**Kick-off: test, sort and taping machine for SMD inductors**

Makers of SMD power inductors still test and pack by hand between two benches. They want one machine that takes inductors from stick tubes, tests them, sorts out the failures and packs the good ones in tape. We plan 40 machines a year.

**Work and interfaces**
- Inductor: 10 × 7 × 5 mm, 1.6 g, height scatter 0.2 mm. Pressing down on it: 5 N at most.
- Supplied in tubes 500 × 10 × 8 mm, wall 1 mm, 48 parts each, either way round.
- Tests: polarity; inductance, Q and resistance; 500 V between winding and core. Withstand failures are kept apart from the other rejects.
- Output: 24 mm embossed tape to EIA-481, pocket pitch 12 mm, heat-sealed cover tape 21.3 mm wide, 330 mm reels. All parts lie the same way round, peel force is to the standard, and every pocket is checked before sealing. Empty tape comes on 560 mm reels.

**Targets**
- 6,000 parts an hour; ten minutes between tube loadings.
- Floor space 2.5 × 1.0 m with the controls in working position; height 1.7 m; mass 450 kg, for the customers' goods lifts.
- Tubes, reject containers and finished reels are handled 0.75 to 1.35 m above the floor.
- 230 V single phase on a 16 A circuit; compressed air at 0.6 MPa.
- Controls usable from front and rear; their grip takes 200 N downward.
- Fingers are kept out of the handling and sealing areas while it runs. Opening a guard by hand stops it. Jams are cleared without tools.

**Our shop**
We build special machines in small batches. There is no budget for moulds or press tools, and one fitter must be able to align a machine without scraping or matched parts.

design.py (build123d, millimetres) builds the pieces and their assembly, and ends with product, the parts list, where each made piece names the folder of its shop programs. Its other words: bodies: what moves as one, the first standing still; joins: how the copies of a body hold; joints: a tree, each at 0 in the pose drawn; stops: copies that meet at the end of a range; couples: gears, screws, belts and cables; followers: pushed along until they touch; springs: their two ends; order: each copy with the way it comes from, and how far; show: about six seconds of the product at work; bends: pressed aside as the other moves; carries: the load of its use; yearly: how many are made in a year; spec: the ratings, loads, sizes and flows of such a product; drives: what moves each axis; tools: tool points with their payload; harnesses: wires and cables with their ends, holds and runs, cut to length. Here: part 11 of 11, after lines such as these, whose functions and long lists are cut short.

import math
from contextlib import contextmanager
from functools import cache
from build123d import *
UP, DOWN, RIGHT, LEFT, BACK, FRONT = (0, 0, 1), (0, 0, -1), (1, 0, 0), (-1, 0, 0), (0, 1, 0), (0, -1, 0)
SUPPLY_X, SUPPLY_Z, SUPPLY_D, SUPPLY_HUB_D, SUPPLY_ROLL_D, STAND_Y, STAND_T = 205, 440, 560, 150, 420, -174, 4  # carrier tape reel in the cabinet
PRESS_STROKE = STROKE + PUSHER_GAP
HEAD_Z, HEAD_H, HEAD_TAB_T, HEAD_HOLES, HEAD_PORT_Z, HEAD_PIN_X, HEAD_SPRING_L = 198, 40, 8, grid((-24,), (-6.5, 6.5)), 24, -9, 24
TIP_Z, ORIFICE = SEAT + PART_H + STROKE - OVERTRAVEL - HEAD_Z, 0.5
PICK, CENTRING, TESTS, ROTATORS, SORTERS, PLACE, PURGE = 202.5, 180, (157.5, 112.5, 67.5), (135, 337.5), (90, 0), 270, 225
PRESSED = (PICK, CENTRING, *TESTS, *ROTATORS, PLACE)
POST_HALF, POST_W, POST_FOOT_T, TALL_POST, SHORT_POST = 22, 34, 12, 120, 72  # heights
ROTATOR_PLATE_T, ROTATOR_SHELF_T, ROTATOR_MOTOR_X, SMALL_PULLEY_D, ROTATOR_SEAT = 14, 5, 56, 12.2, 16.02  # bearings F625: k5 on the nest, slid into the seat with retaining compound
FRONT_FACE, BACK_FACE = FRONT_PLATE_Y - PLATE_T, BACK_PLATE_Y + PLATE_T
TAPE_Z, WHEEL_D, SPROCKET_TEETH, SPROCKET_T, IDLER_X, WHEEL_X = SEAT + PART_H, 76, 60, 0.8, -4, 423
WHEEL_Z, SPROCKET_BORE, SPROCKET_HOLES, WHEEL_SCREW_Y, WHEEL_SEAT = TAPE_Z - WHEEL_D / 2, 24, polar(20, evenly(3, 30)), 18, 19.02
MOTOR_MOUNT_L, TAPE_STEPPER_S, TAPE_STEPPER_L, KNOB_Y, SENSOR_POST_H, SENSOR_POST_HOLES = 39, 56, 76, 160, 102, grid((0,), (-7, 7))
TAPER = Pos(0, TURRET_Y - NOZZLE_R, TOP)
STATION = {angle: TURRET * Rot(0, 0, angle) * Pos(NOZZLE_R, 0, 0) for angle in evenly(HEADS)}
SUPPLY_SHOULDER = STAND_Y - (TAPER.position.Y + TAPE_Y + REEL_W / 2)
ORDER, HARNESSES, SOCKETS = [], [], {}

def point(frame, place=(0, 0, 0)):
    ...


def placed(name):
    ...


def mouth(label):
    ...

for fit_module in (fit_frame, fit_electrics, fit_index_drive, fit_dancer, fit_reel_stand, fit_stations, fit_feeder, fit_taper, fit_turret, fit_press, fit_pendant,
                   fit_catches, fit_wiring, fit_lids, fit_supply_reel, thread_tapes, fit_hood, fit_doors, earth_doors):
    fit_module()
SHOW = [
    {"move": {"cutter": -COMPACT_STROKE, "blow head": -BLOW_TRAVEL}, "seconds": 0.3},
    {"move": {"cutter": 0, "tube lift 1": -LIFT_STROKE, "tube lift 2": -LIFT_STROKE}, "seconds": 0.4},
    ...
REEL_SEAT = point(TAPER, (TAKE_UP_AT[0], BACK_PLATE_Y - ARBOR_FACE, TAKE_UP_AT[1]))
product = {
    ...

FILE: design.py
    "tools": [{"on": "Nozzle tip-1", "at": point(STATION[PICK], (0, 0, HEAD_Z + TIP_Z)), "payload_kg": 0.005}],
    "carries": [{"on": ["Tape reel-1"], "newtons": 20}],  # a thousand inductors in their tape
    # Mains, 230 V 11 A at most: cord 3 x 2.5 through Gland-1 to Isolator-1, Breaker-1 and Mains filter-1; floor, plate, table, doors, left panel, heaters and pendant have earth wires, and the frame is bonded by the table's twelve screws.
    #   Through Contactor-1: Servo drive-1 to Index servo-1 (4 A) and Servo drive-2 to Press servo-1 (2.6 A), each by 4 x 0.75 screened and an encoder cable;
    #   by fuses of 2 A, Heater controller-1, -2 to Heater-1, -2 (0.35 A, PTFE wires of 0.75 in a sleeve), read by Thermocouple-1, -2 and cut out at 250 C by their own sensors, and Withstand tester-1 (0.3 A).
    #   Through Breaker-2: Power supply-1 (1.4 A); by fuses of 2 A and 3 x 0.75, Vacuum pump-1 (0.6 A), Lcr meter-1 and Polarity meter-1.
    # 24 V 15 A, of which 11 A are drawn, from Power supply-1 through the fuses of Terminal strip-1 (8 A for the steppers, 2 A for the controls, 1 A for each other branch):
    #   Stepper driver-1, -2 to Small stepper-1, -2 (1.5 A) and Stepper driver-3 to Tape stepper-1 (3 A), by 4 x 0.34 screened; Fan-1 to -3 (0.1 A, 0.25 mm2);
    #   Controller-1, with four twisted pairs to each of the five drives, handler cables with a pass and a bin line to the meters, and Valve manifold-1 (20 coils of 1 W, 24 x 0.14);
    #   Touch screen-1 (0.6 A, Cat6), Camera-1 (0.2 A, 4 x 0.25), Push button-2, -3 (start, halt) and the heater controllers' ready contacts, each to the controller.
    #   The controller's fast inputs, by 3 x 0.14: Hole sensor-1 (the pocket's place), Dancer switch-1 (carrier end), Proximity switch-1, -2 (rotators' home). It counts the rejects, and halts before a cup is full.
    #   Controller outputs through Interface board-1: Seal valve-1 and Reel motor-1 (0.25 A, 2 x 0.25).
    #   Controller inputs through Interface board-1, by cores of 0.14: Slot sensor-1 (dwell), Slot sensor-2 (tape pitch),
    #   Fibre amplifier-1 with Fibre head-1 (part), ten reed switches on the cylinders, the pressure switch of Regulator-1, and Push button-1 (power).
    #   Safety relay-1 drops the contactor and the servos' torque: Stop button-1, Door catch-1 to -4 and Hood switch-1 (hood on and skirt down) in series, two channels, 2 x 0.25.
    #   It closes again only on Push button-4 (reset), in series with the contactor's mirror contact.
    #   The contactor's third pole gives +24V2 to the stepper drivers, Dump valve-1 (0.1 A, 2 x 0.25) and the controller's outputs, which alone turn the board's two transistors on,
    #   so that the steppers, the reel motor and all valves drop out with it, and the air is vented; the locked isolator does the same.
    # Measuring, by coaxial leads: two blades and Pickup coil-1 to the polarity meter; four blades to the LCR meter; 500 V, limited to 2 mA, between the terminals' blades and the core's.
    # Air at 0.5 MPa from Regulator-1 through Dump valve-1, and vacuum from Vacuum filter-1 reach Valve manifold-1 by hoses of 8; hoses of 4 go on to Valve stator-1, the cylinders and Seal valve-1.
    "harnesses": HARNESSES,
    "order": ORDER,
    "show": SHOW,
    "spec": {
        "size": [2260, 900, 1500],
        "grams": 350000,
        "volts": 230,
        "watts": 2500,
        "bar": 5,
        "flows": [  # the vacuum of the head that picks: from its tip to its hose, and on through the distributor
            {"of": "air", "bar": 0.65, "in": point(placed("Nozzle tip-1"), (0, 0, 1)), "out": mouth("head 1"), "bore": ORIFICE},
            {"of": "air", "bar": 0.65, "in": mouth("rotor 1"), "out": mouth("stator 1"), "bore": 2},
        ],
        "work": [{"drive": "press cam", "by": "motor", "out": "press", "travel": PRESS_STROKE, "newtons": 9 * len(PRESSED), "rated": 1270}],
        "loads": [{"on": "Box handle-1", "newtons": 200, "way": DOWN}],  # the operator leans on the pendant
        "hot": {"Heater-1": 220, "Heater-2": 220},
        "mates": [
            ["Tape track-1", "tape track 24"],
            ["Carrier tape-1", "tape 24"],
            ["Reel arbor-1", "reel arbor", REEL_SEAT, FRONT],
            ["Supply arbor-1", "reel arbor", [SUPPLY_X, STAND_Y - SUPPLY_SHOULDER, SUPPLY_Z], FRONT],
            ["Tape reel-1", "reel 330", REEL_SEAT, BACK],
            ["Rotator plate-1", "NEMA 17 mount", point(STATION[ROTATORS[0]], (ROTATOR_MOTOR_X, 0, TALL_POST + ROTATOR_PLATE_T - ROTATOR_SHELF_T)), DOWN],
            ["Stepper mount-1", "NEMA 23 mount", point(TAPER, (WHEEL_X, BACK_FACE + MOTOR_MOUNT_L, WHEEL_Z)), BACK],
        ],
    },
}
